We run a rental and transport service for people who live in buildings without a lift.
Our attendants work the machines every day, and our own workshop repairs them at our cost.

1. We need a battery-powered tracked stair-climbing chair with its own seat, worked by one attendant. We need about 200 a year.
2. It carries a passenger of 120 kg on straight flights of up to 35 degrees, with steps such as 180 mm high and 260 mm deep. The passenger faces downstairs, sits nearly upright on the flight, and is held even if he can't hold himself. The footrest must bear his whole weight.
3. It climbs at 0.1 m/s or more along the slope, and 30 storeys of 3 m on one charge with a full load.
4. It stops and holds its load when the control is let go or the supply fails. An emergency stop must not depend on software. With a flat battery, the attendant must still be able to move it along the flight.
5. On a level floor it stands safely when let go with the passenger aboard. The attendant can also push it and turn it there. Changing over takes no lifting and no more than 300 N.
6. The grips take 500 N in all, pushed or pulled.
7. Standing level it is at most 1,600 mm long, 600 mm wide and 1,100 mm high. For our vans it folds to 900 mm high or less.
8. It weighs no more than 45 kg ready to run.
9. It works in stairwells and entrances, with dust, wet shoes and mopped floors.
10. Our workshop changes tracks, wheels and battery with hand tools and without opening the drive.
11. We accept a premium price for a machine that lasts and can be repaired.

The designer's answer:

**Getting onto the first step**

A step of 180 x 260 mm puts the nosings 316 mm apart along the slope. I want two of them under the straight run at all times, so it must exceed 632 mm. I make it 660.

The simplest track runs round two equal wheels. It fails at the foot of the flight: with wheels of 72 mm radius over the cleats the axle stands 72 mm high, and a 180 mm riser meets the loop above its top at 144. To bring the axle above the riser, the wheel would have to exceed 360 mm in diameter. So I add a third wheel and turn the tail up: 163 mm behind the bend and 128 mm above it, a 38 degree ramp. Its axle stands 200 mm high, and the riser's edge meets the track below it.

Each track is 48 mm wide and 2,080 mm round: 104 teeth at 20 mm. It is rubber cured round aramid cords, with nylon fabric on the teeth and 7 mm cleats outside. At 400 tracks a year a two-part ring mould is justified. Under load the teeth slide in a polyethylene channel below an aluminium rail.

I estimate the loaded centre of gravity 687 mm behind the drive shaft and 473 mm up. On 35 degrees its plumb line meets the track at 687 - 473 x tan 35 = 356 mm, near the middle of the run.

**Torque, and holding it**

I count on 171 kg in all. The slope asks 171 x 9.81 x sin 35 x 0.0605 m = 58 N m at the drive shaft. Friction of 0.25 in the channels adds 171 x 9.81 x cos 35 x 0.25 x 0.0605 = 21, so I need 79.

Two motors could steer, but they would need two gearboxes, two brakes and a way to keep in step. One 350 W motor on a common shaft keeps both tracks in phase. At 2,500 rpm it gives 1.34 N m. With a ratio of 130 and an estimated efficiency of 52 per cent, that is 90 N m. The shaft turns at 19 rpm, and 380 mm a turn gives 0.12 m/s.

A single worm stage of 130 to 1 in module 2 needs a wheel of 130 mm radius, on a shaft only 72 mm above the floor. I split the ratio: a bought 40 to 1 worm set, then a spur pair of 16 and 52 teeth. The worm's lead angle is 4.8 degrees, which resists back-driving. I don't rely on that alone. The slope's 58 N m is 0.45 N m at the motor even without friction, and the spring-applied brake holds 2.

The current limit allows 130 N m. If one pulley takes it all, the 16.5 mm of shaft left under the keyseat sees 147 MPa of shear. The track's pull of 2.1 kN, 25 mm outside the keyseat's inner end, adds 122 MPa of bending there. Together that is 282 MPa, against a yield of about 750 for heat-treated 42CrMo4; fatigue at the keyseat is to be worked out. The spur gears are case-hardened. At 200 a year a casting tool for the gear case doesn't pay, so I mill it from a block, with the inside and the seats for both gear shafts in one setting. It rides on the shaft, and a tie rod takes its torque.

For a flat battery the worm's front end has a square. Turning it under full load takes 79 / (130 x 0.52) = 1.2 N m, or 12 N on a 100 mm crank, with the brake's hand lever held back. The crank is clipped inside the chassis.

**Standing and rolling on a floor**

On the level the centre of gravity lies 27 mm behind the straight run, so the chair would tip back. Fixed wheels behind the bend would cure that, but on a flight they would lift the cleats off the nosings. I hang two wheels a side on a rocker. On a floor the weight sinks a stop pin into the rocker's notch and makes it rigid; its rear wheel stands 73 mm behind the centre of gravity. Off the floor a spring draws it free and swings the uphill wheel up behind the ramp. If the two rear wheels carry everything, each takes 171 x 9.81 / 2 = 839 N, against a rating of 100 kg.

For pushing, the attendant could tip the chair onto those wheels, but he would have to balance it, and they don't swivel. I use four casters instead. Two are on an anti-tip bar that swings down and locks, two on a carrier between the tracks. They stand 540 mm apart with the centre of gravity between them, 332 mm behind the front pair. That pair has room only 50 mm from the centre line, so the rear pair must stand wide. If the passenger leans until his weight lies 100 mm to one side, the whole centre of gravity moves 100 x 120 / 171 = 70 mm. With the rear casters 115 mm out, and all four trailing 20 mm inward on that side, he would be at the edge: 50 + 65 x 332 / 540 - 20 = 70 mm. At 155 mm the edge lies 94 mm out, and the stowed casters still swivel clear of the back's fold. A pedal pushes the carrier down and passes dead centre, where the load holds it. I estimate 270 N on the tread.

**The seat leans for the stairs**

The back stands at 46 degrees to the track and the seat rises 39 degrees toward the knees. On a 35 degree flight that becomes 81 and 4: nearly upright. On the level the passenger lies well back, which makes boarding harder. A tilting seat would cure that, but the model has none; whether passengers can board without it is still to be asked of the buyer. Chest, waist and leg belts are screwed to the frame's tubes and close with hook and loop tape.

At 500 N on grips half a metre from the back's fold, each side tube sees 125 N m. A 25 x 1.5 mm steel tube then carries about 204 MPa. Aluminium of that size would be lighter, but it softens to about 110 MPa beside its welds. Steel S355 it is, bent and welded. Two spring plungers lock the fold, each 48 mm from the pivot: 125 / 0.048 = 2.6 kN, or 52 MPa in an 8 mm pin.

The chassis is two 5 mm laser-cut aluminium plates, with thinner side plates outside the tracks on turned posts. Laser cutting, bending, sawing and turning need no tools of their own at this volume. The lid and switch box are vacuum formed.

**Wiring and service**

A 24 V, 10 Ah pack sits behind the motor, and the controller behind that, pressed to the aluminium tray through a heat pad. Every lead to the controller plugs into its lid from outside. The switch box's cable runs down behind the sling, with a sideways bow at the fold. Emergency button, key and the switches of bar and carrier lie in series; they feed relay, brake and gate driver, so opening one stops the machine without software. Each grip has a hold-to-run button.

The gearbox is built first, then the plates close over it with axles, carrier, bar and tray. Tracks, side plates and rockers follow, then seat frame, cover, footrest, back and upholstery. To change a track, the workshop takes off seat, cover, footrest, rockers with their brackets, and side plate, then runs the tail axle forward, which gives 44 mm of slack. The seat must go because its elbows hang outside the track, lower than its upper run.

**Against the list**

- Volume: suits the processes chosen.
- 120 kg on 35 degrees: drive met, 90 N m against 79; hold missed on tight stairs such as 175 x 250 mm, where too little cleat holds the nosing; the whole chair to be tested with ballast.
- Posture: met on the steepest flight, back at 81 degrees; at 30 degrees it is 76, and the buyer must say if that is upright enough. Belts: they cross chest, waist and legs; their hold is to be tested. Footrest: if he stands on the middle of the bar, 22 x 1.5 mm in mild steel would see up to 220 MPa against a yield of 235, too near for a man above a stair. So it is 22 x 3 mm in S355: 102 N m / 753 mm3 = 135 MPa against 355; to be tested.
- Speed: met, 0.12 m/s against 0.1. Range: a storey takes 5.2 m / 0.12 = 43 s, and 10 Ah at 19 A lasts 32 minutes, so about 44 storeys; to be tested.
- Stop and hold: met by the brake, 2 N m against 0.45, but missed by the cleats on tight stairs; to be proved on stairs. Hand drive: missed. It takes only 12 N, but 342 turns a metre, with both hands off the grips. One hand must stay on a grip: the brake release has to go there by cable, behind a catch so that a startled grasp can't open the brake, and a flexible shaft has to bring the crank within reach. How both run is to be worked out, then tested.
- Standing when let go: 73 mm in hand at the estimated centre of gravity; to be tested with a passenger who moves. Against rolling away, the casters have no brake, and on the rockers only what weight the tracks take holds the chair: wheel locks must be added. Changeover at 270 N, pushing and turning: to be tested, above all for tipping sideways, since the casters stand only 50 mm from the centre line in front and 155 mm behind, and a passenger whose weight lies 100 mm to one side leaves 24 mm in hand.
- Grips at 500 N: the worst place is the 25 x 2 mm seat tube at the hip, where 250 N x 0.85 m gives about 280 MPa against 355; the welds there are to be tested.
- Size: met, about 1,410 x 515 x 975 mm against 1,600 x 600 x 1,100, and about 810 mm high folded against 900.
- Mass: missed. I expect 51.3 kg, because of the milled gear case and the steel seat frame. At least 6.3 kg must come off, plus what the other changes add, most of it from the steel parts, since the whole gear case weighs less than 2; where is to be worked out.
- Dust and wet: the bearings are sealed and most outside steel is coated or plated, but the drive shaft is bare beside the gear case and needs plating or a sleeve there; to be tested.
- Workshop repairs: met, though a track change is slow. Wheels come off by their screws or nuts, the battery by its plug and two strap screws, and the gearbox stays shut.
- Price: not costed. Life: not shown; wear of worm wheel, tracks and channels is to be worked out.

Four weak spots remain. On tight stairs, such as 175 x 250 mm, I estimate that only 2.4 mm of cleat holds the nosing, so the ballast test must include one. A loaded chair could slip there, so the nosing needs a deeper hold, from rockers that yield further; to be worked out first. Between cleats, a nosing passes the inner plates with 3 mm to spare, and less as the track wears, so their lower edges must be cut back. On its casters the chair tilts back 2.3 degrees, so the tracks clear the floor by 20 mm at the front casters but only by 7 at the bend; a higher sill catches them. The casters must lift the bend further; how high the sills are, the buyer has yet to say. The tail axle's shoulders bear on the slotted plates with only about 13 mm2 a side, so its end screws may clamp with 3 kN at most, until a washer behind each shoulder spreads the load.

These changes are still to be worked out, and the model that follows has none of them yet:

- Cleat hold, hand drive, wheel locks and the smaller changes named above: no release without them.
- Lower mass: trials can start without it, the series can't.

design.py (build123d, millimetres) builds the pieces and their assembly, and ends with product, the parts list, where each made piece names the folder of its shop programs. Its other words: bodies: what moves as one, the first standing still; joins: how the copies of a body hold; joints: a tree, each at 0 in the pose drawn; stops: copies that meet at the end of a range; loops: pins that close a linkage; couples: gears, screws, belts and cables; followers: pushed along until they touch; rolls: how it runs on the floor; springs: their two ends; cables: drawn only; order: each copy with the way it comes from, and how far; show: about six seconds of the product at work; along: threaded on before the wire is fixed; carries: the load of its use; yearly: how many are made in a year; spec: the ratings, loads, sizes and flows of such a product; drives: what moves each axis; tools: tool points with their payload. Part 1 of 4:

FILE: design.py
"""Tracked stair-climbing chair. x across, y toward the handle, z up; side views are drawn in (y, z)."""

from math import acos, asin, atan2, cos, degrees, dist, pi, radians, sin, tan

from build123d import *


def step(point, angle, along, across=0.0):
    """The point that lies so far along a direction, and so far to its left."""
    c, s = cos(radians(angle)), sin(radians(angle))
    return (point[0] + along * c - across * s, point[1] + along * s + across * c)


def bearing_to(a, b):
    return degrees(atan2(b[1] - a[1], b[0] - a[0]))


O = (0, 0)
CLEAR = {3: 3.4, 4: 4.5, 5: 5.5, 6: 6.6, 8: 9}  # ISO 273
PITCH = {3: 0.5, 4: 0.7, 5: 0.8, 6: 1, 8: 1.25, 10: 1.5}
BEARINGS = {6204: (20, 28.6, 47, 14), 6005: (25, 32, 47, 12), 6003: (17, 22.8, 35, 10), 6201: (12, 18.4, 32, 10)}
EDGE_BREAK = 0.3  # on cut edges that a hand meets

# ---- Tracks: 104 teeth inside, 52 cleats outside
DRIVE, BEND, TAIL = (0, 72), (660, 72), (823, 200)
TRACK_X, TRACK_W = 140, 48
TOOTH_PITCH, TOOTH_R, PULLEY_TEETH, TRACK_TEETH = 20, 5, 19, 104
CORD_R = PULLEY_TEETH * TOOTH_PITCH / 2 / pi
LAND_R, BACK_R, CLEAT_R = 59, 65, 72
CLEAT_FOOT, CLEAT_TOP = 16, 10
GROOVE_R = 5.5
CORD_W, FACING_T = 44, 0.6
RAMP_ANGLE = bearing_to(BEND, TAIL)
FLANGE_D, DISH_D, DISH_FLOOR_D = 122, 88, 64

# ---- Chassis
PLATE_X, PLATE_T = 105, 5
RAIL_X, RAIL_W, RAIL_H, RAIL_WALL = PLATE_X + PLATE_T, 60, 30, 2
SIDE_X, SIDE_T = RAIL_X + RAIL_W, 3
LUG_X, LUG_T = SIDE_X + SIDE_T, 5
STRIP_T, STRIP_BEVEL, STRIP_W, STRIP_CHANNEL, STRIP_LIP = 5, 30, 58, TRACK_W + 2, 8
STRIP_Z = DRIVE[1] - LAND_R + TOOTH_R
RAIL_Y, RAIL_L, RAIL_Z = 66, 528, STRIP_Z + STRIP_T + RAIL_H / 2
RAIL_POSTS = [54, 174, 374, 494]
STRIP_SCREWS = [24 + 120 * k for k in range(5)]
NUT_BAR, NUT_BAR_ENDS = (6, 10), (12, RAIL_L - 12)
POST_D, POST_HOLE = 12, 12.4
GUARD_Y, GUARD_TOP, GUARD_L, GUARD_H, GUARD_WALL = 479, 183, 222, 20, 2
GUARD_POSTS = [41, 181]
UPRIGHT_FOOT = RAIL_Z + RAIL_H / 2
UPRIGHT_L = GUARD_TOP - GUARD_H - UPRIGHT_FOOT
UPRIGHT_POSTS = [17, 93]
SHOE_ENDS, SHOE_POSTS, SHOE_H, SHOE_W = (38, 147), [(70, 16), (112, 16)], 26, 59.5  # along the ramp, and from the teeth's tips
SHOE = step(BEND, RAMP_ANGLE, 0, TOOTH_R - LAND_R)
CHEEK_POSTS, RAMP_POSTS = [(RAIL_Y + RAIL_POSTS[0], RAIL_Z), (76, 106)], [step(SHOE, RAMP_ANGLE, *p) for p in SHOE_POSTS]
PLAIN_POSTS = (
    [(RAIL_Y + y, RAIL_Z) for y in RAIL_POSTS[1:]]
    + [(GUARD_Y + GUARD_H / 2, UPRIGHT_FOOT + z) for z in UPRIGHT_POSTS]
    + [(GUARD_Y + y, GUARD_TOP - GUARD_H / 2) for y in GUARD_POSTS]
    + [(310, 70), RAMP_POSTS[1]]
)
SPACER_POSTS = CHEEK_POSTS + RAMP_POSTS[:1] + PLAIN_POSTS
# The tail axle slides along the ramp; fully forward it gives the 44 mm of slack that takes a track over the flanges
TENSION_TRAVEL, TENSION_X, TENSION_L, TENSION_BACK = (-24, 6), 94, 70, 50
TENSION_ROD = step(TAIL, RAMP_ANGLE, -TENSION_BACK)
TRAY_Y, TRAY_L, TRAY_Z, TRAY_H, TRAY_T = 470, 295, 90, 32, 3
TRAY_BOLTS = [(y, 111) for y in (520, 590, 745)]
HOUSING_SCREWS = [step(O, 90 + 120 * k, 35) for k in range(3)]
HOUSING_SPIGOT = 56
CABLE_CLIPS, CLIP_HOLE, CLIP_REACH, CLIP_EYE = [(550, 173), (628, 173), (792, 234)], 6.5, 20, 17
CRANK_AT, CRANK_R, CRANK_D, CRANK_NECK, CRANK_CLIPS = (365, 203), 100, 12, 47, (25, 75)  # the stowed hand crank

# ---- Cover
COVER_AT, COVER_SLOPE, COVER_T, COVER_R, COVER_X, COVER_L = (0, 198), 5, 1.5, 28, 172, 428
COVER_NOTCH_X, COVER_NOTCH_Y, COVER_NOTCH_R = 112, 290, 25
SKIRT = [(0, -34, 4), (16, -42, 6), (28, -76, 6), (408, -112, 14), (443, -70, 45), (COVER_L, -38, 6)]
BAR, BAR_Y, BAR_SCREW_X = 15, (12, 268), 70
BARS = [step(COVER_AT, COVER_SLOPE, y, -BAR / 2) for y in BAR_Y]

# ---- Gearbox, about the drive shaft: worm 40 : 1, spur pair 52 : 16
MODULE, GEAR_TEETH, PINION_TEETH, WHEEL_TEETH, SHIFT, BACKLASH = 2, 52, 16, 40, 0.3, 0.12
PINION_AT, TIE_AT = (60, 32), (101, -27)
WORM_PITCH_D, WORM_CENTRES = 24, 52.2
WORM_V = PINION_AT[1] + WORM_CENTRES
LEAD_ANGLE = degrees(asin(MODULE / WORM_PITCH_D))
WORM_LEAD = pi * MODULE / cos(radians(LEAD_ANGLE))
WORM_THREAD = (40, 80)
WORM_SQUARE, WORM_SQUARE_L, TANG_T, TANG_L = 9, 14, 4, 8
CASE_BACK, CASE_FLOOR, CASE_FACE, GASKET_T = -42, -20, 33.5, 0.5
CASE_RIB, CASE_WEB, CASE_LUG, END_FLOAT = -33, -24, 6, 0.3
CASE_FRONT, CASE_REAR = -14, 118
LID_FACE, GEAR_COVER_T, GEAR_COVER_FLANGE = CASE_FACE + GASKET_T, 22, 6
GEAR_ROOM, WHEEL_ROOM, RIM, EAR = 56, 44, 4, 7
GEAR_X, GEAR_W, PINION_X, PINION_W, WHEEL_W = 12, 20, 11, 22, 18
GEAR_HUB_X, GEAR_HUB_D, GEAR_BORE, WHEEL_BORE, SEAL_TRACK = -14, 38, 26, 18, 24
GEAR_HOLES, GEAR_HOLE_D = [step(O, 22.5 + 45 * k, 33) for k in range(8)], 20
WHEEL_WEB, WHEEL_RIM_D, WHEEL_HUB_D = 7, 66, 30
PULLEY_POCKET, PULLEY_POCKET_DEPTH = (36, 98), 36
IDLER_HOLES, IDLER_HOLE_D, IDLER_HOLE_FLOOR = [step(O, 360 * k / 7, 36) for k in range(7)], 26, 41
CASE_SCREWS = [step(O, 135, 62), step(O, 215, 62), (62, -28), step(PINION_AT, 0, 50), step(PINION_AT, 80, 50)]
CASE_DOWELS = [(17, 63), (72, -17)]
DOWEL_D, DOWEL_SLOT_L, DOWEL_WAY = 4, 5, bearing_to(*CASE_DOWELS)  # ISO 2338; in the cover a hole locates and a slot clocks
SEAL_D, SEAL_W, SHAFT_HOLE, RELIEF_D, RELIEF = 37, 7, 27, 26, 1.5
COVER_BOSSES = [(0, 0, 30), (*PINION_AT, 23)]
BREATHER_AT, OIL_PLUGS, PLUG_THREAD = (32, WORM_V + 25), [(0, -47), (-32, 30)], (10, 1)  # filler on top; drain and level in the cover
MOTOR_SCREWS = [(a * 27, b * 34) for a in (-1, 1) for b in (-1, 1)]
MOTOR_D, MOTOR_L, MOTOR_FLANGE, BRAKE_L = 76, 165, 8, 36
RELEASE_AT, RELEASE_L, RELEASE_BAR, RELEASE_SWING = (MOTOR_D / 2 + 4, 22), 42, 8, 12  # the brake's hand lever
NOSE_W, NOSE_H, NOSE_L, NOSE_T, NOSE_SCREW_X, NOSE_HOLE = 64, 46, 36, 3, 24, 25
SHAFT_KEY, GEAR_KEY, WHEEL_KEY = (6, 6, 40), (8, 7, 45), (6, 6, 28)  # DIN 6885 A; about 60 MPa at rated torque
KEY_DEPTH = {6: 3.5, 8: 4}
SHAFT_KEY_X, GEAR_KEY_X, WHEEL_KEY_X = 135, 10, -4.5

# ---- Turned pieces: (diameter, z, chamfer) along the outside, and along the bore
PULLEY_X, PULLEY_W, IDLER_X, IDLER_W, SPACER_L = 115, 50, 111, 58, 13
HUB_X, SEAT_X, IDLER_FLANGE, IDLER_WEB = 157, 96, 4, 35
TREAD_D = 2 * (LAND_R - TOOTH_R)
IDLER_BEARINGS = [RAIL_X + SPACER_L, RAIL_X + 2 * SPACER_L + 10]
STACK_X = IDLER_BEARINGS[1] + 10
END_THREAD = 20
PULLEY_SEAT, CASE_JOURNAL, GEAR_SEAT, PINION_JOURNAL, WORM_JOURNAL = 20.008, 25.008, GEAR_BORE + 0.008, 17.01, 12.01  # k6
SEAT_47, SEAT_35, SEAT_32, IDLER_SEAT = 47.012, 35.012, 32.012, 34.91  # H7 for standing outer rings; tight in the acetal idlers
GEAR_SEATS = [(O, SEAT_47, 12), (O, SEAL_D, 12 + SEAL_W), (O, SHAFT_HOLE, GEAR_COVER_T), (PINION_AT, SEAT_35, 10), (PINION_AT, RELIEF_D, 10 + RELIEF)]


def mirrored(half):
    return [(d, -z, *c) for d, z, *c in half[::-1]] + half


PULLEY = (
    [(2 * LAND_R, 0, 0.5), (2 * LAND_R, PULLEY_W), (FLANGE_D, PULLEY_W), (FLANGE_D, PULLEY_W + 4, 1.5)],
    [(20, 0, 0.5), (20, 42, 0.5), (DISH_FLOOR_D, 42), (DISH_D, PULLEY_W + 4)],
)
IDLER = (
    [(FLANGE_D, 0, 1.5), (FLANGE_D, IDLER_FLANGE), (TREAD_D, IDLER_FLANGE), (TREAD_D, IDLER_W - IDLER_FLANGE), (FLANGE_D, IDLER_W - IDLER_FLANGE), (FLANGE_D, IDLER_W, 1.5)],
    [(DISH_D, 0), (DISH_FLOOR_D + 14, 12), (IDLER_SEAT, 12, 0.5), (IDLER_SEAT, 22), (29, 22), (29, IDLER_WEB), (IDLER_SEAT, IDLER_WEB), (IDLER_SEAT, 45, 0.5), (DISH_FLOOR_D + 14, 45), (DISH_D, IDLER_W)],
)
HOUSING = ([(86, 0, 1), (86, 12, 0.3), (HOUSING_SPIGOT - 0.2, 12), (HOUSING_SPIGOT - 0.2, 17, 0.5)], [(38, 0, 0.5), (38, 3), (SEAT_47, 3), (SEAT_47, 17, 0.5)])
PULLEY_SPACER = ([(28, 0, 0.3), (28, PULLEY_X - RAIL_X, 0.3)], [(20.2, 0, 0.5), (20.2, PULLEY_X - RAIL_X, 0.5)])
IDLER_SPACER = ([(22, 0, 0.3), (22, SPACER_L, 0.3)], [(17.2, 0, 0.3), (17.2, SPACER_L, 0.3)])
AXLE_SLEEVE = ([(19.95, 0, 0.3), (19.95, LUG_X - STACK_X, 0.3)], [(17.1, 0), (17.1, LUG_X - STACK_X)])
HUB_WASHER = ([(44, 0, 0.5), (44, 4, 0.5), (22, 4), (22, 5)], [(8.5, 0, 0.3), (8.5, 5, 0.3)])
SPACER_POST = ([(POST_D, 0, 0.5), (POST_D, RAIL_W, 0.5)], [])
TIE_ROD = (mirrored([(16, PLATE_X, 0.5), (10, PLATE_X), (10, RAIL_X - 0.5, 0.5)]), [])
AXLE_D = 20
TAIL_AXLE = (mirrored([(AXLE_D, PLATE_X, 0.3), (17, PLATE_X), (17, STACK_X - 0.5, 0.5)]), [])
BEND_AXLE = (mirrored([(AXLE_D, PLATE_X, 0.3), (17, PLATE_X), (17, LUG_X - 0.8, 0.5)]), [])
HUB_END, SHAFT_LEAD = LID_FACE - END_FLOAT, 0.6  # a short cone leads onto each larger seat
DRIVE_SHAFT = (
    [(PULLEY_SEAT, 0.5 - HUB_X, 0.5), (PULLEY_SEAT, -SEAT_X), (SEAL_TRACK, -SEAT_X, 0.5), (SEAL_TRACK, CASE_FLOOR - 12 - SHAFT_LEAD), (CASE_JOURNAL, CASE_FLOOR - 12), (CASE_JOURNAL, CASE_FLOOR),
     (31, CASE_FLOOR, 0.3), (31, GEAR_HUB_X, 0.3), (GEAR_SEAT, GEAR_HUB_X), (GEAR_SEAT, HUB_END - 0.5 - SHAFT_LEAD), (CASE_JOURNAL, HUB_END - 0.5), (CASE_JOURNAL, HUB_END + 12),
     (SEAL_TRACK, HUB_END + 12 + SHAFT_LEAD), (SEAL_TRACK, SEAT_X, 0.5), (PULLEY_SEAT, SEAT_X), (PULLEY_SEAT, HUB_X - 0.5, 0.5)],
    [],
)
GEAR_D, PINION_D = MODULE * (GEAR_TEETH + 2 - 2 * SHIFT), MODULE * (PINION_TEETH + 2 + 2 * SHIFT)
WHEEL_PITCH_D = MODULE * WHEEL_TEETH / cos(radians(LEAD_ANGLE))
WHEEL_D, WORM_D = WHEEL_PITCH_D + 2 * MODULE, WORM_PITCH_D + 2 * MODULE
FINAL_GEAR = (
    [(GEAR_HUB_D, GEAR_HUB_X, 0.5), (GEAR_HUB_D, GEAR_X), (GEAR_D, GEAR_X), (GEAR_D, GEAR_X + GEAR_W), (32, GEAR_X + GEAR_W), (32, HUB_END)],
    [(GEAR_BORE, GEAR_HUB_X, 0.5), (GEAR_BORE, HUB_END, 0.5)],
)
WHEEL_END = PINION_X - 1
PINION_SHAFT = (
    [(PINION_JOURNAL, CASE_FLOOR - 10, 0.5), (PINION_JOURNAL, CASE_FLOOR + 0.5), (WHEEL_BORE, CASE_FLOOR + 0.5 + SHAFT_LEAD), (WHEEL_BORE, WHEEL_END), (22.5, WHEEL_END), (22.5, PINION_X),
     (PINION_D, PINION_X), (PINION_D, PINION_X + PINION_W), (22.5, PINION_X + PINION_W), (22.5, HUB_END), (PINION_JOURNAL, HUB_END), (PINION_JOURNAL, HUB_END + 10, 0.5)],
    [],
)
WHEEL_HUB = (
    [(22.5, CASE_FLOOR), (22.5, CASE_FLOOR + 2), (WHEEL_HUB_D, CASE_FLOOR + 2, 0.5), (WHEEL_HUB_D, WHEEL_END, 0.5)],
    [(WHEEL_BORE, CASE_FLOOR, 0.3), (WHEEL_BORE, WHEEL_END, 0.3)],
)
WORM_BEARINGS, WORM_ENDS, WORM_NECK = (CASE_FRONT, 95), (-38, 115), 18
WORM = (
    [(WORM_JOURNAL, WORM_ENDS[0], 0.5), (WORM_JOURNAL, CASE_FRONT + 10), (WORM_NECK, CASE_FRONT + 10, 0.5), (WORM_NECK, WORM_THREAD[0]), (WORM_D, WORM_THREAD[0] + 3), (WORM_D, WORM_THREAD[1] - 3),
     (WORM_NECK, WORM_THREAD[1]), (WORM_NECK, WORM_BEARINGS[1], 0.5), (WORM_JOURNAL, WORM_BEARINGS[1]), (WORM_JOURNAL, WORM_ENDS[1], 0.5)],
    [],
)

# ---- Hand-set pivots: shoulder screw in a flanged bush, stop screw, spring plunger
BUSH_D, BUSH_FLANGE, PIVOT_GAP, SHOULDER_L, PIVOT_HOLE = 12, 1, 1.5, 7, 8.2
STOP_D, BOLT_HOLE, PIN_D, PIN_HOLE, PLUNGER_STROKE = 10, 6.2, 8, 8.4, 8
BOSS_HEAD, BOSS_HOLE, PLUNGER_THREAD = 11, 20.2, 16
BOSS_L = BOSS_HEAD + LUG_T
PLUNGER_BOSS = ([(24, 0, 0.5), (24, BOSS_HEAD), (20, BOSS_HEAD), (20, BOSS_L, 0.5)], [(PLUNGER_THREAD, 0), (PLUNGER_THREAD, BOSS_L)])
SWING_X = PLATE_X - PIVOT_GAP - LUG_T
HEAD_PLAY = SHOULDER_L - PIVOT_GAP - LUG_T

# ---- Tandem wheels. On a floor the chair's weight sinks each stop pin into its rocker's notch: the rocker is then rigid, and
# the rear wheel stands 73 mm behind the loaded centre of gravity. Off the floor a spring draws the rocker out of the notch
# and lifts the uphill wheel behind the ramp, so that the cleats keep their hold on the nosings
TANDEM_D, TANDEM_W, TANDEM_HUB, WHEEL_SHOULDER = 100, 26, 29.5, 30
ROCKER, ROCKER_SWING, ROCKER_DROP, ROCKER_STOP_R = (663, 41), (-16, 46), 8, 48
ROCKER_RELIEF = [(12, ROCKER_DROP), (34, 0), (44, ROCKER_DROP)]  # swing and drop: caught between a tread and a riser, the rocker gives way
TANDEM_AXLES = [(arm, TANDEM_D / 2 - ROCKER[1]) for arm in (-60, 97)]
BRACKET_T, ROCKER_T, ROCKER_PLAY, KEEP_T = 10, 8, 0.3, 4
ROCKER_X = LUG_X + BRACKET_T + ROCKER_PLAY
KEEP_X = ROCKER_X + ROCKER_T + ROCKER_PLAY
BLOCK, BLOCK_BORE, BLOCK_PLAY = 20, 14, 0.5
ROCKER_PIVOT, ROCKER_PIN = (
    ([(d, 0, 0.3), (d, ROCKER_T + 2 * ROCKER_PLAY, 0.3)], [(bore, 0), (bore, ROCKER_T + 2 * ROCKER_PLAY)]) for d, bore in ((BLOCK_BORE - 0.06, PIVOT_HOLE), (STOP_D, BOLT_HOLE))
)
SPRING_POSTS, SPRING_POST_D, SPRING_X = [(-3, 14), (52, 43)], 5, 206  # on the keep, on the rocker
SPRING_D, SPRING_WIRE, SPRING_COILS, SPRING_STRETCH = 12, 1.4, 17, 25  # 41 N as drawn; 0.5 N m on the dropped rocker
SPRING_L, SPRING_WAY = dist(*SPRING_POSTS) - SPRING_POST_D, bearing_to(*SPRING_POSTS)
SINK, SUNK = {6: 14.5, 8: 19}, 0.55  # countersinks for ISO 10642, and how deep the heads lie in them

# ---- Floor wheels and anti-tip bar
CASTER_D, CASTER_H, CASTER_TRAIL, LIFT, BEAM, BEAM_WALL = 50, 70, 20, 20, 25, 2
BEAM_Z = CASTER_H - LIFT + BEAM / 2
CARRIER, CARRIER_SWING, FRONT_CASTER_X = (400, 80), 42, 50
CARRIER_BEAM = (-45, BEAM_Z - CARRIER[1])
STAND, STAND_STOWED, REAR_CASTER_X, STAND_BAR_L = (895, 295), 46, 155, 350
STAND_CLEAR = 2  # the bar swings down just clear of the floor; the front carrier does the lifting
STAND_SWING, STAND_R = STAND_STOWED + 90, STAND[1] - STAND_CLEAR - CASTER_H - BEAM / 2
LEG, LEG_WALL, LEG_FROM = 20, 1.5, 64
SECTOR_R, STAND_AXLE_D, STAND_BUSH_D = 48, 12, 14
STAND_AXLE = (mirrored([(STAND_AXLE_D, PLATE_X, 0.3), (10, PLATE_X), (10, RAIL_X - 0.5, 0.5)]), [])
STAND_LOCK_ANGLE, STAND_LOCK_R, STAND_STOP_ANGLE, STAND_STOP_R = 85, 68, 200, 34
# Each interlock switch: its pivot, and the angle and radius of the cam that presses it while stowed
INTERLOCK_CAMS, CAM_NOSE = [(STAND, 215, 52), (CARRIER, -10, 30)], 10
INTERLOCK_BUTTON, INTERLOCK_STROKE, INTERLOCK_OVERTRAVEL = (-8, 9.1, 5), 2, 1
INTERLOCKS = [(step(pivot, angle, r + 10, -INTERLOCK_BUTTON[1]), angle) for pivot, angle, r in INTERLOCK_CAMS]
INTERLOCK_HOLES = [(5.15, 11.1), (-5.15, -11.1)]  # V3 microswitch
INTERLOCK_SCREWS = [step(*switch, *p) for switch in INTERLOCKS for p in INTERLOCK_HOLES]

# ---- Pedal. Its crank pushes the carrier down, at 270 N on the tread with 120 kg aboard, and passes dead centre by 5 degrees
# onto a stop bar, where the load holds it. Lifted with the toe, it lets the chair down on a damped gas spring
PEDAL_R, PEDAL_ANGLE, TREAD_L, PEDAL_HUB, PEDAL_HUB_BORE = 178, 15, 80, 18, 13
LINK_R, EAR_ANGLE, LINK_DOWN, LINK_NOSE, LINK_FINGER = 50, 110, 193, 13, 64
EAR_PIN, EAR_PIN_DOWN = (step(CARRIER, EAR_ANGLE - a, LINK_R) for a in (CARRIER_SWING, 0))
ROD_L, ROD_T, ROD_END, ROD_MIDDLE = dist(step(STAND, LINK_DOWN, LINK_R), EAR_PIN_DOWN), 8, 10.5, 12
LINK_ANGLE = bearing_to(STAND, EAR_PIN) % 360 + degrees(acos((LINK_R**2 + dist(STAND, EAR_PIN) ** 2 - ROD_L**2) / (2 * LINK_R * dist(STAND, EAR_PIN))))
PEDAL_PIN, PEDAL_SWING = step(STAND, LINK_ANGLE, LINK_R), LINK_ANGLE - LINK_DOWN
PEDAL_STOP = step(STAND, LINK_DOWN, LINK_FINGER, -LINK_NOSE - BAR / 2)
EAR_CAM = step(CARRIER, INTERLOCK_CAMS[1][1], INTERLOCK_CAMS[1][2] - CAM_NOSE)
EAR_FLANK = bearing_to(EAR_CAM, EAR_PIN) + degrees(asin((CAM_NOSE - LINK_NOSE) / dist(EAR_CAM, EAR_PIN)))
CARRIER_STOP = step(EAR_PIN, EAR_FLANK, -2, -LINK_NOSE - STOP_D / 2 - 0.05)
PIN_COLLAR, PIN_JOURNAL, PIN_GROOVE, PIN_SPIGOT_HOLE = 12, ROD_T + 0.6, (8, 1.05), 10.2  # groove for DIN 6799 8
ROD_X = SWING_X - PIN_COLLAR - PIN_JOURNAL / 2
PEDAL_X = ROD_X - PIN_JOURNAL / 2 - PIN_COLLAR
HUB_HALF = SWING_X - BUSH_FLANGE - 0.5
PEDAL_TUBE = (mirrored([(PEDAL_HUB, HUB_HALF)]), mirrored([(PEDAL_HUB_BORE, HUB_HALF - 6), (STAND_BUSH_D, HUB_HALF - 6), (STAND_BUSH_D, HUB_HALF, 0.3)]))
PIN_END = [(16, 0, 0.5), (9.96, 0), (9.96, PIN_JOURNAL), (PIN_GROOVE[0], PIN_JOURNAL), (PIN_GROOVE[0], PIN_JOURNAL + PIN_GROOVE[1]), (9.96, PIN_JOURNAL + PIN_GROOVE[1]), (9.96, PIN_JOURNAL + 3.5, 0.5)]
LINK_PIN = ([(10, -PIN_COLLAR - LUG_T, 0.5), (10, -PIN_COLLAR), (16, -PIN_COLLAR), *PIN_END], [])
ANCHOR_L = PIN_COLLAR + LUG_T + PIVOT_GAP
ANCHOR_PIN = ([(16, -ANCHOR_L, 0.5), *PIN_END], [])
GAS_ANCHOR, GAS_STROKE, GAS_SPARE, GAS_BODY = (290, 160), 40, 2, (12, 76)
GAS_L = dist(GAS_ANCHOR, EAR_PIN)

# ---- Seat frame
TUBE, TUBE_WALL, TUBE_BEND = 25, 1.5, 50
SEAT_WALL = 2  # seat tubes and hip tube
FRAME_X = LUG_X + LUG_T + TUBE / 2
ELBOW, BACK_ANGLE, SEAT_ANGLE, HEAD_ANGLE = (683, 199), 46, 119, 79
KNEE_ALONG, SEAT_TUBE_END, HIP_ALONG, FOLD_ALONG, NECK_ALONG = 378, 396, 150, 506, 738
KNEE, HIP = step(ELBOW, SEAT_ANGLE, KNEE_ALONG), step(ELBOW, BACK_ANGLE, HIP_ALONG)
FOLD, NECK = step(ELBOW, BACK_ANGLE, FOLD_ALONG), step(ELBOW, BACK_ANGLE, NECK_ALONG)
FOLD_GAP, FOLD_SWING, FOLD_LOCK_ANGLE, FOLD_LOCK_R = 20, 100, -48, 48
FOLD_LOCK = step(O, FOLD_LOCK_ANGLE, FOLD_LOCK_R)
HEAD_TUBE_END, HEAD_ALONG, HANDLE_BOLT = 196, 178, 146
HEAD = step(NECK, HEAD_ANGLE, HEAD_ALONG)
SEAT_TUBE = [step(ELBOW, SEAT_ANGLE, SEAT_TUBE_END), ELBOW, step(FOLD, BACK_ANGLE, -FOLD_GAP)]
HEAD_TUBE = [step(FOLD, BACK_ANGLE, FOLD_GAP), NECK, step(NECK, HEAD_ANGLE, HEAD_TUBE_END)]
CROSS_L, VENT_D = 2 * (FRAME_X - 5), 3
SEAT_BOLTS = [(708, 264), (774, 269)]
STRUT_D, STRUT_TOP, STRUT_FOOT, STRUT_END, STRUT_SLOT = 22, (445, 497), (94, 262), 12, 30
FORK_L, FORK_GAP = 22, LUG_T + 0.4
FORK = ([(STRUT_D - 2 * TUBE_WALL - 0.3, -FORK_L - 5, 0.5), (STRUT_D - 2 * TUBE_WALL - 0.3, -FORK_L), (STRUT_D, -FORK_L), (STRUT_D, STRUT_END, 4)], [])
STRUT_X, STRUT_ANGLE, STRUT_L = LUG_X + LUG_T / 2, bearing_to(STRUT_FOOT, STRUT_TOP), dist(STRUT_FOOT, STRUT_TOP)
FOOT_BAR, FOOT_BAR_WALL = (0, 258), 3
HANDLE_D, HANDLE_WALL, HANDLE_BEND, HANDLE_ANGLE, HANDLE_SWEEP = 21.3, 2, 32, 72, 32
HANDLE_IN, HANDLE_RISE, HANDLE_REACH, GRIP_L, GRIP_D, POD_L = 66, 26, 108, 73, 27, 14
HANDLE = [(0, -HANDLE_IN), (0, HANDLE_RISE), step((0, HANDLE_RISE), 90 - HANDLE_ANGLE, HANDLE_REACH)]

# ---- Upholstery
CLOTH, BELT_T, SLING_W, FOAM_T, PAN_T, HIP_R = 3, 5, 328, 12, 1, 72
RIB_X, RIB_T, SEAT_BAR_ALONG = 118, 2, 262
HEAD_ROLL_R, HEAD_ROLL_OFF, HEAD_ROLL_WAY = 33, 15, 108
KNEE_ROLL_R, KNEE_ROLL_OFF, KNEE_ROLL_WAY = 26, 7, 170
ROLL_SLIT = 14
HEAD_ROLL, KNEE_ROLL = step(HEAD, HEAD_ROLL_WAY, HEAD_ROLL_OFF), step(KNEE, KNEE_ROLL_WAY, KNEE_ROLL_OFF)
SLING_DEPTH = TUBE / 2 - CLOTH / 2
HIP_OFF = HIP_R - TUBE / 2 - FOAM_T - PAN_T
HIP_CENTRE = step(HIP, BACK_ANGLE, ((HIP_R + TUBE / 2) ** 2 - HIP_OFF**2) ** 0.5, HIP_OFF)
# Belts: from, width, where the short flap ends, and how much of the long flap is tucked under while the chair is empty.
# Let out, the two flaps measure 820, 1010 and 720 from tube to tube
CHEST_BELT, WAIST_BELT, LEG_BELT = (550, 138, -95, 335), (286, 177, 150, 280), (186, 184, 10, 175)
TUCK_R, TUCK_IN, TAPE_T, TAPE_W, HOOK_L = 7.5, 26, 1.5, 100, 60
BATTEN, BATTEN_SCREWS, BATTEN_HOLE, TAPPING_PILOT = (120, 12, 3), (-45, 0, 45), 5.2, 3.8

# ---- Electrics
BATTERY_Y, BATTERY, PLINTH = 553, (130, 150, 110), (110, 120)
STRAP_W, STRAP_T, STRAP_SCREW_X, STRAP_END = 25, 2, 83, 92
BATTERY_PAD, STRAP_GAP = (110, STRAP_W, 3), 2
BOX_WALL, BOX_DRAFT, BOX_FLANGE, BOX_CORNER, BOX_EDGE = 2.5, 4, 13, 14, 6
LID_Y, LID = 700, (158, 96, 62)
LID_SCREWS = [(a * 60, b * (LID[1] / 2 + 9.5)) for a in (-1, 1) for b in (-1, 1)]
LID_SOCKETS = [(-52, -18, 20), (52, -18, 20), (52, 24, 12), (-12, 24, 12), (20, 24, 12)]  # battery, motor, brake, handle, interlocks
BOARD_PLUGS = [(-58, -14), (58, -14), (50, 28), (-20, 28), (-46, 28)]  # the board lies turned round, so that each pigtail has slack
SOCKET_BELOW, SOCKET_ABOVE, PLUG_L = 12, 3, {20: 48, 12: 38}
BOARD, BOARD_T, STANDOFF_H = (144, 84), 1.6, 8
BOARD_SCREWS = [(a * 66, b * 36) for a in (-1, 1) for b in (-1, 1)]
RELAY_AT, RELAY = (-26, -14), (32, 27, 20)
THERMAL_AT, THERMAL_PAD = (39, -14), (22, 52, 6)
RELAY_PINS = [(3.26, 9.4, 1.6), (5.8, -8.4, 1.6), (-9.4, 5.6, 1.1), (-9.4, -4.6, 1.1)]  # T90 relay
PANEL_ALONG, PANEL, PANEL_T = 64, (400, 96), 1.5
SWITCH_BOX = (356, 68, 48)
SWITCH_BOX_SCREWS = [(a * 130, b * (SWITCH_BOX[1] / 2 + 9.5)) for a in (-1, 1) for b in (-1, 1)]
SWITCH_X = {"Battery gauge": -60, "Stop button": 0, "Key switch": 60}
BOX_GLANDS, PANEL_HOLE = (105, -150, 150), 16.2  # chassis cable, up and down buttons; IEC 60947-5-1, 16 mm
PACK_LEAD, PACK_FUSE, PACK_SOCKET = (-40, 40), (35, -45), (-30, -45)  # on the pack's top


# ---- Drawing aids
def headings(circles):
    """The direction of each straight of a line that wraps circles (x, y, r): r > 0 turns left, r = 0 is a point."""
    return [bearing_to(a, b) + degrees(asin((a[2] - b[2]) / dist(a[:2], b[:2]))) for a, b in zip(circles, circles[1:])]


def wrapped(circles, closed=False, right=0.0):
    """Straights and arcs of that line, moved so far to its right."""
    ring = [*circles, *circles[:2]] if closed else circles
    ways, edges = headings(ring), []
    touch = lambda c, way: Vector(step(c, way, 0, -c[2] - right))
    for k in range(len(circles) - (not closed)):
        a, b, way = ring[k], ring[k + 1], ways[k]
        if (touch(a, way) - touch(b, way)).length > 1e-4:
            edges.append(Edge.make_line(touch(a, way), touch(b, way)))
        if b[2] and k + 1 < len(ways):
            turn = (ways[k + 1] - way) % (360 if b[2] > 0 else -360)
            edges.append(Edge.make_three_point_arc(touch(b, way), touch(b, way + turn / 2), touch(b, way + turn)))
    return edges


def corner(a, b, c, r):
    """The circle that rounds the corner at b."""
    turn = (bearing_to(b, c) - bearing_to(a, b) + 180) % 360 - 180
    return (*step(b, bearing_to(a, b), -r * tan(radians(abs(turn) / 2)), r * turn / abs(turn)), r * turn / abs(turn))


def rounded(points):
    """Circles for a polygon (x, y, corner radius)."""
    return [corner(points[k - 1], p, points[(k + 1) % len(points)], p[2]) if p[2] else p for k, p in enumerate(points)]


def outline(circles):
    face = Face(Wire(wrapped(circles, closed=True)))
    return face if face.normal_at().Z > 0 else -face


def band(circles, thick):
    """The section of a bent sheet or cloth about its middle line."""
    left, right = (wrapped(circles, right=s * thick / 2) for s in (-1, 1))
    return Face(Wire([*left, *right, Edge.make_line(left[0] @ 0, right[0] @ 0), Edge.make_line(left[-1] @ 1, right[-1] @ 1)]))


def stop_slot(radius, start, sweep):
    """The slot in which a stop screw's head travels from one end to the other."""
    slack = degrees(0.27 / radius)
    return SlotArc(Edge.make_circle(radius, start_angle=start + slack, end_angle=start + sweep - slack), STOP_D + 0.6, mode=Mode.PRIVATE)


def contours(profile):
    """Outside and bore of a turned piece as (radius, z), with their chamfers."""
    outside, bore = profile
    ring = [*outside, *(bore or [(0, outside[0][1]), (0, outside[-1][1])])[::-1]]
    ring = ring[: len(outside)] + [(0, outside[-1][1])] * (bool(bore) and bore[-1][0] == 0) + ring[len(outside):]
    spots, sides = [(d / 2, z) for d, z, *_ in ring], ([], [])
    for k, (d, z, *chamfer) in enumerate(ring):
        near = [step(spots[k], bearing_to(spots[k], spots[j % len(ring)]), chamfer[0]) for j in (k - 1, k + 1)] if chamfer else [spots[k]]
        sides[k >= len(outside)].extend(near)
    return sides[0], sides[1][::-1]


def half_section(profile):
    outside, bore = contours(profile)
    return Face(Wire.make_polygon([(r, 0, z) for r, z in outside + bore[::-1]]))


def tapped(at, way, size, depth):
    """A blind tapped hole with its deeper core, to subtract."""
    place = Plane(at, z_dir=way)
    return Solid.make_cylinder(size / 2, depth, place).fuse(Solid.make_cylinder((size - PITCH[size]) / 2, depth + 3 * PITCH[size], place))


def keyseat(key, shaft_d, z):
    """The seat of a round-ended key on the +x side of a shaft, to subtract."""
    floor = Plane((shaft_d / 2 - KEY_DEPTH[key[0]], 0, z), x_dir=(0, 0, 1), z_dir=(1, 0, 0))
    ends = [(s * (key[2] - key[0]) / 2, 0, key[0] / 2) for s in (-1, 1)]
    return Solid.extrude(floor * outline(ends), (key[1], 0, 0))


def keyway_top(key, shaft_d):
    return shaft_d / 2 - KEY_DEPTH[key[0]] + key[1] + 0.3


def toothed(teeth, shift=0.0, helix=0.0, addendum=1.0):
    """An involute wheel of 20 degrees, with a tooth on +x."""
    pitch = MODULE * teeth / 2 / cos(radians(helix))
    pressure = atan2(tan(radians(20)), cos(radians(helix)))
    base, tip, root = pitch * cos(pressure), pitch + MODULE * (addendum + shift), pitch - MODULE * (1.25 - shift)
    involute = lambda a: tan(a) - a
    half = lambda r: degrees((pi / 2 + 2 * shift * tan(radians(20))) / teeth - BACKLASH / 2 / pitch + involute(pressure) - involute(acos(min(base / r, 1))))
    radii = [root + (tip - root) * k / 6 for k in range(7)]
    edges = []
    for k in range(teeth):
        mid = 360 * k / teeth
        rise, fall = ([Vector(step(O, mid + s * half(r), r)) for r in radii] for s in (-1, 1))
        edges += [
            Edge.make_spline(rise),
            Edge.make_three_point_arc(rise[-1], step(O, mid, tip), fall[-1]),
            Edge.make_spline(fall[::-1]),
            Edge.make_three_point_arc(fall[0], step(O, mid + 180 / teeth, root), step(O, mid + 360 / teeth - half(root), root)),
        ]
    return Face(Wire(edges))


# ---- Lines of cloth and bent sheet
def head_spot(along, across):
    return step(NECK, HEAD_ANGLE, along, across)


def strut_spot(along, across):
    return step(STRUT_FOOT, STRUT_ANGLE, along, across)


CALF_DEPTH = STRUT_D / 2 - CLOTH / 2
CLOTH_LINE = [
    (*head_spot(116, -SLING_DEPTH - CLOTH - 0.2), 0),
    (*head_spot(138, -SLING_DEPTH - CLOTH - 0.2 - 20), -20),
    (*HEAD_ROLL, HEAD_ROLL_R + CLOTH / 2),
    (*head_spot(136, 20 - SLING_DEPTH), -20),
    (*corner(*HEAD_TUBE, TUBE_BEND)[:2], -TUBE_BEND - SLING_DEPTH),
    (*HIP_CENTRE, -(HIP_R - PAN_T - FOAM_T - CLOTH / 2)),
    (*KNEE_ROLL, KNEE_ROLL_R + CLOTH / 2),
    (*strut_spot(STRUT_L + 18, 12 - CALF_DEPTH), -12),
    (*strut_spot(LEG_BELT[0], -CALF_DEPTH), 0),
]
HEAD_CLOTH_LINE = [*CLOTH_LINE[:5], (*step(FOLD, BACK_ANGLE, 0.5, -SLING_DEPTH), 0)]
SLING_LINE = [(*step(FOLD, BACK_ANGLE, -0.5, -SLING_DEPTH), 0), *CLOTH_LINE[5:]]
SEAT_WAY = headings(SLING_LINE)[1]
SEAT_BAR = step(HIP_CENTRE, SEAT_WAY, SEAT_BAR_ALONG, HIP_R + STRUT_D / 2)


def seat_line(radius, length):
    """A layer under the sling's seat: down the back, round the hip and up toward the knee."""
    return [(*step(HIP_CENTRE, BACK_ANGLE, 30, -radius), 0), (*HIP_CENTRE, -radius), (*step(HIP_CENTRE, SEAT_WAY, length, radius), 0)]


PAN_LINE, FOAM_LINE = seat_line(HIP_R - PAN_T / 2, 298), seat_line(HIP_R - PAN_T - FOAM_T / 2, 298)


def belt_line(tube_x, tube_d, belt):
    """A padded belt is screwed to both tubes from behind, comes round them, and closes in front with hook and loop tape. Hems are left out"""
    x, behind, r = tube_x + 6, -(tube_d + BELT_T) / 2, tube_d / 2 + 5
    outer, tuck = r + BELT_T / 2 + TAPE_T, (TUCK_IN - tube_x, behind + 2 * r - TUCK_R)
    return [(*step(tuck, 0, belt[3], -TUCK_R), 0), (*tuck, -TUCK_R), (x, behind + r, -r), (-x, behind + outer, -outer), (belt[2], behind + 2 * outer, 0)]


CHEST_LINE, WAIST_LINE = belt_line(FRAME_X, TUBE, CHEST_BELT), belt_line(FRAME_X, TUBE, WAIST_BELT)
LEG_LINE = belt_line(STRUT_X, STRUT_D, LEG_BELT)


def batten_spots(belt):
    """How far along its tubes a belt's screws stand."""
    return [belt[0] + belt[1] / 2 + along for along in BATTEN_SCREWS]


def folded(points, thick, radius):
    """The middle line of a sheet that is bent at the given corners, with that inside radius."""
    return [(*points[0], 0), *(corner(*points[k - 1 : k + 2], radius + thick / 2) for k in range(1, len(points) - 1)), (*points[-1], 0)]


def channel(half, back, tip, thick, radius):
    return folded([(-half, tip), (-half, back), (half, back), (half, tip)], thick, radius)


TRAY_LINE = channel(PLATE_X - TRAY_T / 2, TRAY_T / 2, TRAY_H, TRAY_T, 4)
COVER_LINE = channel(COVER_X - COVER_T / 2, COVER_T / 2, -120, COVER_T, COVER_R)
NOSE_LINE = channel(NOSE_H / 2 - NOSE_T / 2, NOSE_T / 2, NOSE_L, NOSE_T, NOSE_T)
STRAP_HALF = [(BATTERY[0] / 2 + 0.5 + STRAP_T / 2, BATTERY[2] + STRAP_GAP + STRAP_T / 2), (BATTERY[0] / 2 + 0.5 + STRAP_T / 2, STRAP_T / 2), (STRAP_END, STRAP_T / 2)]
STRAP_LINE = folded([(-x, z) for x, z in STRAP_HALF[::-1]] + STRAP_HALF, STRAP_T, 2.5)
STRAP_SCREWS = [(s * STRAP_SCREW_X, BATTERY_Y) for s in (-1, 1)]
TRAY_NUTS = STRAP_SCREWS + [(x, LID_Y + y) for x, y in LID_SCREWS]
TRAY_STANDOFFS = [(x, LID_Y + y) for x, y in BOARD_SCREWS]
TRAY_WINDOW = (PLINTH[0] + 1, PLINTH[1] + 1, 8)
CLINCH_HOLE, STANDOFF_HOLE = 5.4, 4.2
STAND_STOP, ROCKER_STOP = step(STAND, STAND_STOP_ANGLE, STAND_STOP_R), step(ROCKER, 90, ROCKER_STOP_R)
STAND_LOCKS = [step(STAND, STAND_LOCK_ANGLE - a, STAND_LOCK_R) for a in (0, STAND_SWING)]
CRANK_HOLDERS = [step(CRANK_AT, 0, along) for along in CRANK_CLIPS]
TIE_RODS = [step(DRIVE, 0, *TIE_AT), TENSION_ROD]
HOUSING_BOLTS = [step(DRIVE, 0, *p) for p in HOUSING_SCREWS]
MESH_ANGLE = bearing_to(O, PINION_AT)


# ================= Chassis
def make_inner_plate():
    """The main frame: two of these carry drive, axles, casters and seat. The nose keeps the track on its pulley; the bar's plunger rides on the horn."""
    with BuildPart() as plate:
        with BuildSketch():
            top = lambda y: step(COVER_AT, COVER_SLOPE, y, -0.5)
            horn = [(*STAND_LOCKS[1], 13), (*STAND, STAND_LOCK_R + 12), (*STAND_LOCKS[0], 13)]
            ridge = rounded([(890, 372, 0), (836, 312, 20), (818, 310, 10), (800, 286, 20), (735, 284, 60), (690, 274, 60), (*top(COVER_L + 10), 100), (*top(-4), 6), (-4, 150, 20), (-50, 112, 0)])[1:-1]
            add(outline([(*DRIVE, 62), (*BEND, 56), *horn, *ridge]))
            for window in (
                [(20, 128, 10), (56, 122, 10), (120, 124, 10), (120, 188, 10), (20, 176, 10)],
                [(138, 54, 12), (290, 54, 12), (290, 130, 12), (272, 150, 12), (272, 196, 12), (138, 188, 12)],
                [(56, 62, 8), (122, 62, 8), (122, 92, 8), (56, 92, 8)],
                [(308, 92, 10), (372, 92, 10), (422, 136, 20), (472, 136, 10), (472, 182, 10), (308, 182, 10)],
                [(326, 34, 8), (420, 34, 6), (372, 74, 10), (326, 74, 8)],
                [(506, 54, 10), (630, 54, 10), (630, 98, 10), (506, 98, 10)],
                [(506, 126, 10), (756, 126, 10), (756, 160, 10), (506, 160, 10)],
                [(506, 187, 8), (770, 187, 10), (770, 244, 10), (690, 244, 10), (506, 222, 8)],
                [(*step(STAND, a, r), 8) for a, r in ((-35, 26), (-35, 54), (15, 60), (65, 54), (65, 26), (15, 28))],
            ):
                add(outline(rounded(window)), mode=Mode.SUBTRACT)
            for d, spots in (
                (HOUSING_SPIGOT, [DRIVE]),
                (17.2, [BEND]),
                (BUSH_D, [CARRIER]),
                (10.2, [*TIE_RODS, STAND]),
                (CLEAR[8], SEAT_BOLTS),
                (CLEAR[6], SPACER_POSTS + TRAY_BOLTS + HOUSING_BOLTS + [GAS_ANCHOR]),
                (BOLT_HOLE, [STAND_STOP, CARRIER_STOP]),
                (PIN_HOLE, STAND_LOCKS),
                (CLIP_HOLE, CABLE_CLIPS + CRANK_HOLDERS),
                (CLEAR[5], [*BARS, PEDAL_STOP]),
                (3, INTERLOCK_SCREWS),
            ):
                with Locations(*spots):
                    Circle(d / 2, mode=Mode.SUBTRACT)
            add(outline([(*step(TAIL, RAMP_ANGLE, along), 17.2 / 2) for along in TENSION_TRAVEL]), mode=Mode.SUBTRACT)
        extrude(amount=PLATE_T)
    return plate.part


def make_side_plate():
    with BuildPart() as plate:
        with BuildSketch():
            add(outline(rounded([
                (76, 14, 4), (680, 14, 58), (798, 106, 8), (726, 158, 20), (706, GUARD_TOP, 6), (GUARD_Y, GUARD_TOP, 6), (GUARD_Y, 81, 8),
                (192, 81, 4), (186, 64, 4), (124, 64, 6), (88, 121, 4), (48, 121, 3), (64, 84, 40), (64, 44, 30),
            ])))
            add(outline(rounded([(503, 110, 8), (585, 110, 10), (610, 122, 10), (684, 122, 8), (662, 161, 12), (503, 161, 8)])), mode=Mode.SUBTRACT)
            for d, spots in ((CLEAR[6], SPACER_POSTS + [ROCKER_STOP]), (CLEAR[8], [ROCKER]), (20.3, [BEND])):
                with Locations(*spots):
                    Circle(d / 2, mode=Mode.SUBTRACT)
        extrude(amount=SIDE_T)
    return plate.part


def flat_tube(length, high, wall, posts):
    """A rectangular tube along x that slides onto the spacer posts, and fills the gap between inner and side plate."""
    with BuildPart() as tube:
        with BuildSketch(Plane.YZ):
            Rectangle(high, RAIL_W)
            Rectangle(high - 2 * wall, RAIL_W - 2 * wall, mode=Mode.SUBTRACT)
        extrude(amount=length)
        with Locations(*[(x, 0) for x in posts]):
            Cylinder(POST_HOLE / 2, RAIL_W, mode=Mode.SUBTRACT)
    return tube.part


def make_rail():
    with BuildPart() as rail:
        add(flat_tube(RAIL_L, RAIL_H, RAIL_WALL, RAIL_POSTS))
        with Locations(Plane.XZ.offset(RAIL_H / 2)), Locations(*[(x, 0) for x in STRIP_SCREWS]):
            Hole(CLEAR[4] / 2, RAIL_WALL + 1)
    return rail.part


def make_nut_bar():
    """Lies in a rail and takes the wear strip's screws"""
    with BuildPart() as bar:
        with Locations((NUT_BAR_ENDS[0], 0)):
            Box(NUT_BAR_ENDS[1] - NUT_BAR_ENDS[0], *NUT_BAR, align=(Align.MIN, Align.MIN, Align.CENTER))
        with Locations(Plane.XZ), Locations(*[(x, 0) for x in STRIP_SCREWS]):
            Hole(2)
    return bar.part


def make_guard_beam():
    return flat_tube(GUARD_L, GUARD_H, GUARD_WALL, GUARD_POSTS)


def make_guard_post():
    return flat_tube(UPRIGHT_L, GUARD_H, GUARD_WALL, UPRIGHT_POSTS)


STRIP_HALF = [(0, STRIP_CHANNEL / 2), (-STRIP_LIP, STRIP_CHANNEL / 2), (-STRIP_LIP, STRIP_W / 2), (STRIP_T, STRIP_W / 2)]
STRIP_SECTION = STRIP_HALF + [(up, -across) for up, across in STRIP_HALF[::-1]]


def make_wear_strip():
    """A channel: the track's teeth slide in it, and its lips guide the track's edges"""
    with BuildPart() as strip:
        with BuildSketch(Plane.YZ):
            add(outline([(*p, 0) for p in STRIP_SECTION]))
        extrude(amount=RAIL_L)
        lead = (STRIP_T + STRIP_LIP) * tan(radians(STRIP_BEVEL))
        with BuildSketch():
            Polygon((lead, -STRIP_LIP), (RAIL_L - lead, -STRIP_LIP), (RAIL_L, STRIP_T), (0, STRIP_T), align=None)
        extrude(amount=STRIP_W, both=True, mode=Mode.INTERSECT)
        with Locations(Plane.XZ), Locations(*[(x, 0) for x in STRIP_SCREWS]):
            CounterSinkHole(CLEAR[4] / 2, 5, STRIP_T, 90)
    return strip.part


def make_ramp_shoe():
    """Backs the track between bend and tail, where it mounts the first step"""
    (front, back), lead, rise = SHOE_ENDS, (3, 3), SHOE_H - 3
    with BuildPart() as shoe:
        with BuildSketch():
            Polygon((front + lead[0], 0), (back - lead[0], 0), (back, lead[1]), (back - rise, SHOE_H), (front + rise, SHOE_H), (front, lead[1]), align=None)
        extrude(amount=SHOE_W)
        with Locations(*SHOE_POSTS):
            Hole(POST_HOLE / 2)
    return shoe.part


def turned(profile):
    with BuildPart() as piece:
        revolve(half_section(profile), Axis.Z)
    return piece.part


def tapped_both_ends(profile, size, depth):
    with BuildPart() as piece:
        revolve(half_section(profile), Axis.Z)
        for end, way in ((profile[0][0], 1), (profile[0][-1], -1)):
            add(tapped((0, 0, end[1]), (0, 0, way), size, depth), mode=Mode.SUBTRACT)
    return piece.part


def make_spacer_post():
    return tapped_both_ends(SPACER_POST, 6, 16)


def make_tie_rod():
    """One takes the gearbox's torque, the other the tips of the tension screws"""
    with BuildPart() as rod:
        revolve(half_section(TIE_ROD), Axis.Z)
        with Locations(Plane.YZ.offset(8)), Locations((0, -TENSION_X), (0, TENSION_X)):
            Hole(3.25, 4)
    return rod.part


def make_cover_bar():
    """Two carry the cover, the third stops the pedal."""
    with BuildPart() as bar:
        Box(BAR, BAR, 2 * PLATE_X)
        for s in (-1, 1):
            add(tapped((0, 0, s * PLATE_X), (0, 0, -s), 5, 14), mode=Mode.SUBTRACT)
        with Locations(Plane.XZ), Locations((0, -BAR_SCREW_X), (0, BAR_SCREW_X)):
            Cylinder(2.5, BAR, mode=Mode.SUBTRACT)
    return bar.part


def make_tray():
    """Cross member, battery seat and, through a gap pad, heat plate of the board"""
    with BuildPart() as tray:
        extrude(Plane.XZ.offset(-TRAY_Y) * band(TRAY_LINE, TRAY_T), TRAY_L, dir=(0, 1, 0))
        with BuildSketch():
            with Locations((0, BATTERY_Y)):
                RectangleRounded(*TRAY_WINDOW)
            for d, spots in ((CLINCH_HOLE, TRAY_NUTS), (STANDOFF_HOLE, TRAY_STANDOFFS)):
                with Locations(*spots):
                    Circle(d / 2)
        extrude(amount=TRAY_T, mode=Mode.SUBTRACT)
        with Locations(Plane.YZ), Locations(*[(y, z - TRAY_Z) for y, z in TRAY_BOLTS]):
            Cylinder(CLEAR[6] / 2, 2 * PLATE_X, mode=Mode.SUBTRACT)
    return tray.part


def make_cover():
    with BuildPart() as cover:
        extrude(Plane.XZ * band(COVER_LINE, COVER_T), COVER_L + 20, dir=(0, 1, 0))
        extrude(Plane.YZ * outline(rounded([(0, 5, 0), *SKIRT, (COVER_L, 5, 0)])), COVER_X + 1, both=True, mode=Mode.INTERSECT)
        with BuildSketch():
            with Locations((0, COVER_NOTCH_Y + 100)):
                RectangleRounded(2 * COVER_NOTCH_X, 200, COVER_NOTCH_R)
            with Locations(*[(s * BAR_SCREW_X, y) for s in (-1, 1) for y in BAR_Y]):
                Circle(CLEAR[5] / 2)
        extrude(amount=COVER_T, mode=Mode.SUBTRACT)
    return cover.part

# ================= Tracks and their wheels
def track_spots():
    """The middle of each tooth: the circle's centre or the foot on a straight, and the way outward."""
    wheels = [(*p, CORD_R) for p in (DRIVE, BEND, TAIL)]
    cord = wrapped(wheels, closed=True)
    pitch = sum(e.length for e in cord) / TRACK_TEETH
    first = radians(MESH_ANGLE + 90) * CORD_R % pitch
    for k in range(TRACK_TEETH):
        run, n = first + k * pitch, 0
        while run > cord[n].length:
            run, n = run - cord[n].length, n + 1
        point, way = cord[n] @ (run / cord[n].length), cord[n] % (run / cord[n].length)
        heading = degrees(atan2(way.Y, way.X))
        yield Location(step((point.X, point.Y), heading, 0, CORD_R), heading + 180)


def make_track_cord():
    """The wound cords lie on the pitch line and carry the pull; the nylon fabric under them faces the teeth, and slides in the wear strip. Drawn as one band"""
    teeth = [s * Pos(0, LAND_R) for s in track_spots()]
    with BuildPart() as cord:
        with BuildSketch():
            with Locations(*teeth):
                Circle(TOOTH_R)
                Circle(TOOTH_R - FACING_T, mode=Mode.SUBTRACT)
            add(outline([(*p, LAND_R + FACING_T) for p in (DRIVE, BEND, TAIL)]), mode=Mode.INTERSECT)
            add(outline([(*p, 2 * CORD_R - LAND_R) for p in (DRIVE, BEND, TAIL)]) - outline([(*p, LAND_R) for p in (DRIVE, BEND, TAIL)]))
        extrude(amount=CORD_W / 2, both=True)
    return cord.part


def make_track():
    """Endless toothed rubber belt, cured round its cords and into their fabric."""
    cord = make_track_cord()
    with BuildPart() as track:
        with BuildSketch():
            add(outline([(*p, BACK_R) for p in (DRIVE, BEND, TAIL)]))
            add(outline([(*p, LAND_R) for p in (DRIVE, BEND, TAIL)]), mode=Mode.SUBTRACT)
            spots = list(track_spots())
            with Locations(*[s * Pos(0, LAND_R) for s in spots]):
                Circle(TOOTH_R)
            with Locations(*spots[::2]):
                Polygon((-CLEAT_FOOT / 2, BACK_R - 1), (CLEAT_FOOT / 2, BACK_R - 1), (CLEAT_TOP / 2, CLEAT_R), (-CLEAT_TOP / 2, CLEAT_R), align=None)
        extrude(amount=TRACK_W / 2, both=True)
        add(cord, mode=Mode.SUBTRACT)
    return track.part


def make_drive_pulley():
    with BuildPart() as pulley:
        revolve(half_section(PULLEY), Axis.Z)
        with BuildSketch():
            with PolarLocations(LAND_R, PULLEY_TEETH):
                Circle(GROOVE_R)
            Rectangle(keyway_top(SHAFT_KEY, 20), SHAFT_KEY[0], align=(Align.MIN, Align.CENTER))
        extrude(amount=PULLEY_W, mode=Mode.SUBTRACT)
        with BuildSketch():
            Circle(PULLEY_POCKET[1] / 2)
            Circle(PULLEY_POCKET[0] / 2, mode=Mode.SUBTRACT)
        extrude(amount=PULLEY_POCKET_DEPTH, mode=Mode.SUBTRACT)
    return pulley.part


def make_idler():
    with BuildPart() as idler:
        revolve(half_section(IDLER), Axis.Z)
        with BuildSketch():
            with Locations(*IDLER_HOLES):
                Circle(IDLER_HOLE_D / 2)
        extrude(amount=IDLER_HOLE_FLOOR, mode=Mode.SUBTRACT)
    return idler.part


def make_bearing_housing():
    """Seat for a 6204"""
    with BuildPart() as housing:
        revolve(half_section(HOUSING), Axis.Z)
        with Locations(*HOUSING_SCREWS):
            Hole(3)
    return housing.part


def make_pulley_spacer():
    return turned(PULLEY_SPACER)


def make_idler_spacer():
    return turned(IDLER_SPACER)


def make_axle_sleeve():
    return turned(AXLE_SLEEVE)


def make_hub_washer():
    return turned(HUB_WASHER)


def make_bend_axle():
    return tapped_both_ends(BEND_AXLE, 8, END_THREAD)


def make_tail_axle():
    """Two screws through it push it back in its slots"""
    with BuildPart() as axle:
        add(tapped_both_ends(TAIL_AXLE, 8, END_THREAD))
        with Locations(Plane.YZ), Locations((0, -TENSION_X), (0, TENSION_X)):
            Hole(3)
    return axle.part


def make_rocker():
    """Drawn loaded: the block lies at the foot of its slot, the stop pin in the notch under the arc."""
    dropped = (0, ROCKER_DROP)
    arc_end = step(dropped, 90 - ROCKER_SWING[0], ROCKER_STOP_R)
    with BuildPart() as rocker:
        with BuildSketch():
            add(outline([(*TANDEM_AXLES[0], 12), (0, 0, 21), (*TANDEM_AXLES[1], 12), (*SPRING_POSTS[1], 7), (*dropped, ROCKER_STOP_R + 12), (*arc_end, 13), (-46, 44, -18)]))
            with Locations((0, ROCKER_DROP / 2)):
                Rectangle(BLOCK + BLOCK_PLAY, BLOCK + ROCKER_DROP, mode=Mode.SUBTRACT)
            add(Pos(*dropped) * stop_slot(ROCKER_STOP_R, 90 - ROCKER_SWING[1], ROCKER_SWING[1] - ROCKER_SWING[0]), mode=Mode.SUBTRACT)
            add(outline([(0, ROCKER_STOP_R + up, STOP_D / 2 + 0.3) for up in (-0.5, ROCKER_DROP - 1)]), mode=Mode.SUBTRACT)
            add(outline([(*step((0, drop), 90 - swing, ROCKER_STOP_R), STOP_D / 2 + 0.2) for swing, drop in ROCKER_RELIEF]), mode=Mode.SUBTRACT)
            for d, spots in ((8, TANDEM_AXLES), (4, SPRING_POSTS[1:]), (18, [(32, 9)]), (12, [(55, 14), (-28, 4)])):
                with Locations(*spots):
                    Circle(d / 2, mode=Mode.SUBTRACT)
        extrude(amount=ROCKER_T)
    return rocker.part


def bracket_spots(side):
    """Axle screw, post screw, pivot and stop, seen from outside; side: 1 on the far side, -1 on the near one."""
    return [(side * (y - BEND[0]), z - BEND[1]) for y, z in (BEND, RAMP_POSTS[0], ROCKER, ROCKER_STOP)]


def rocker_bracket(side):
    """Leads the rocker's load into the bend axle and a ramp post"""
    axle, post, pivot, stop = bracket_spots(side)
    with BuildPart() as bracket:
        with BuildSketch():
            add(outline([(*axle, 14), (*pivot, 14), (*post, 11), (*stop, 10)][::side]))
        extrude(amount=BRACKET_T)
        for size, spot in ((8, axle), (6, post)):
            with Locations((*spot, BRACKET_T)):
                CounterSinkHole(CLEAR[size] / 2, SINK[size] / 2, BRACKET_T, 90)
        for size, spot in ((8, pivot), (6, stop)):
            with Locations(spot):
                Hole(size / 2)
    return bracket.part


def make_near_bracket():
    return rocker_bracket(-1)


def make_far_bracket():
    return rocker_bracket(1)


def make_rocker_block():
    """Turns on the pivot, and lets the rocker drop"""
    with BuildPart() as block:
        Box(BLOCK, BLOCK, ROCKER_T, align=(Align.CENTER, Align.CENTER, Align.MIN))
        Hole(BLOCK_BORE / 2)
    return block.part


def make_rocker_pivot():
    return turned(ROCKER_PIVOT)


def make_rocker_pin():
    return turned(ROCKER_PIN)
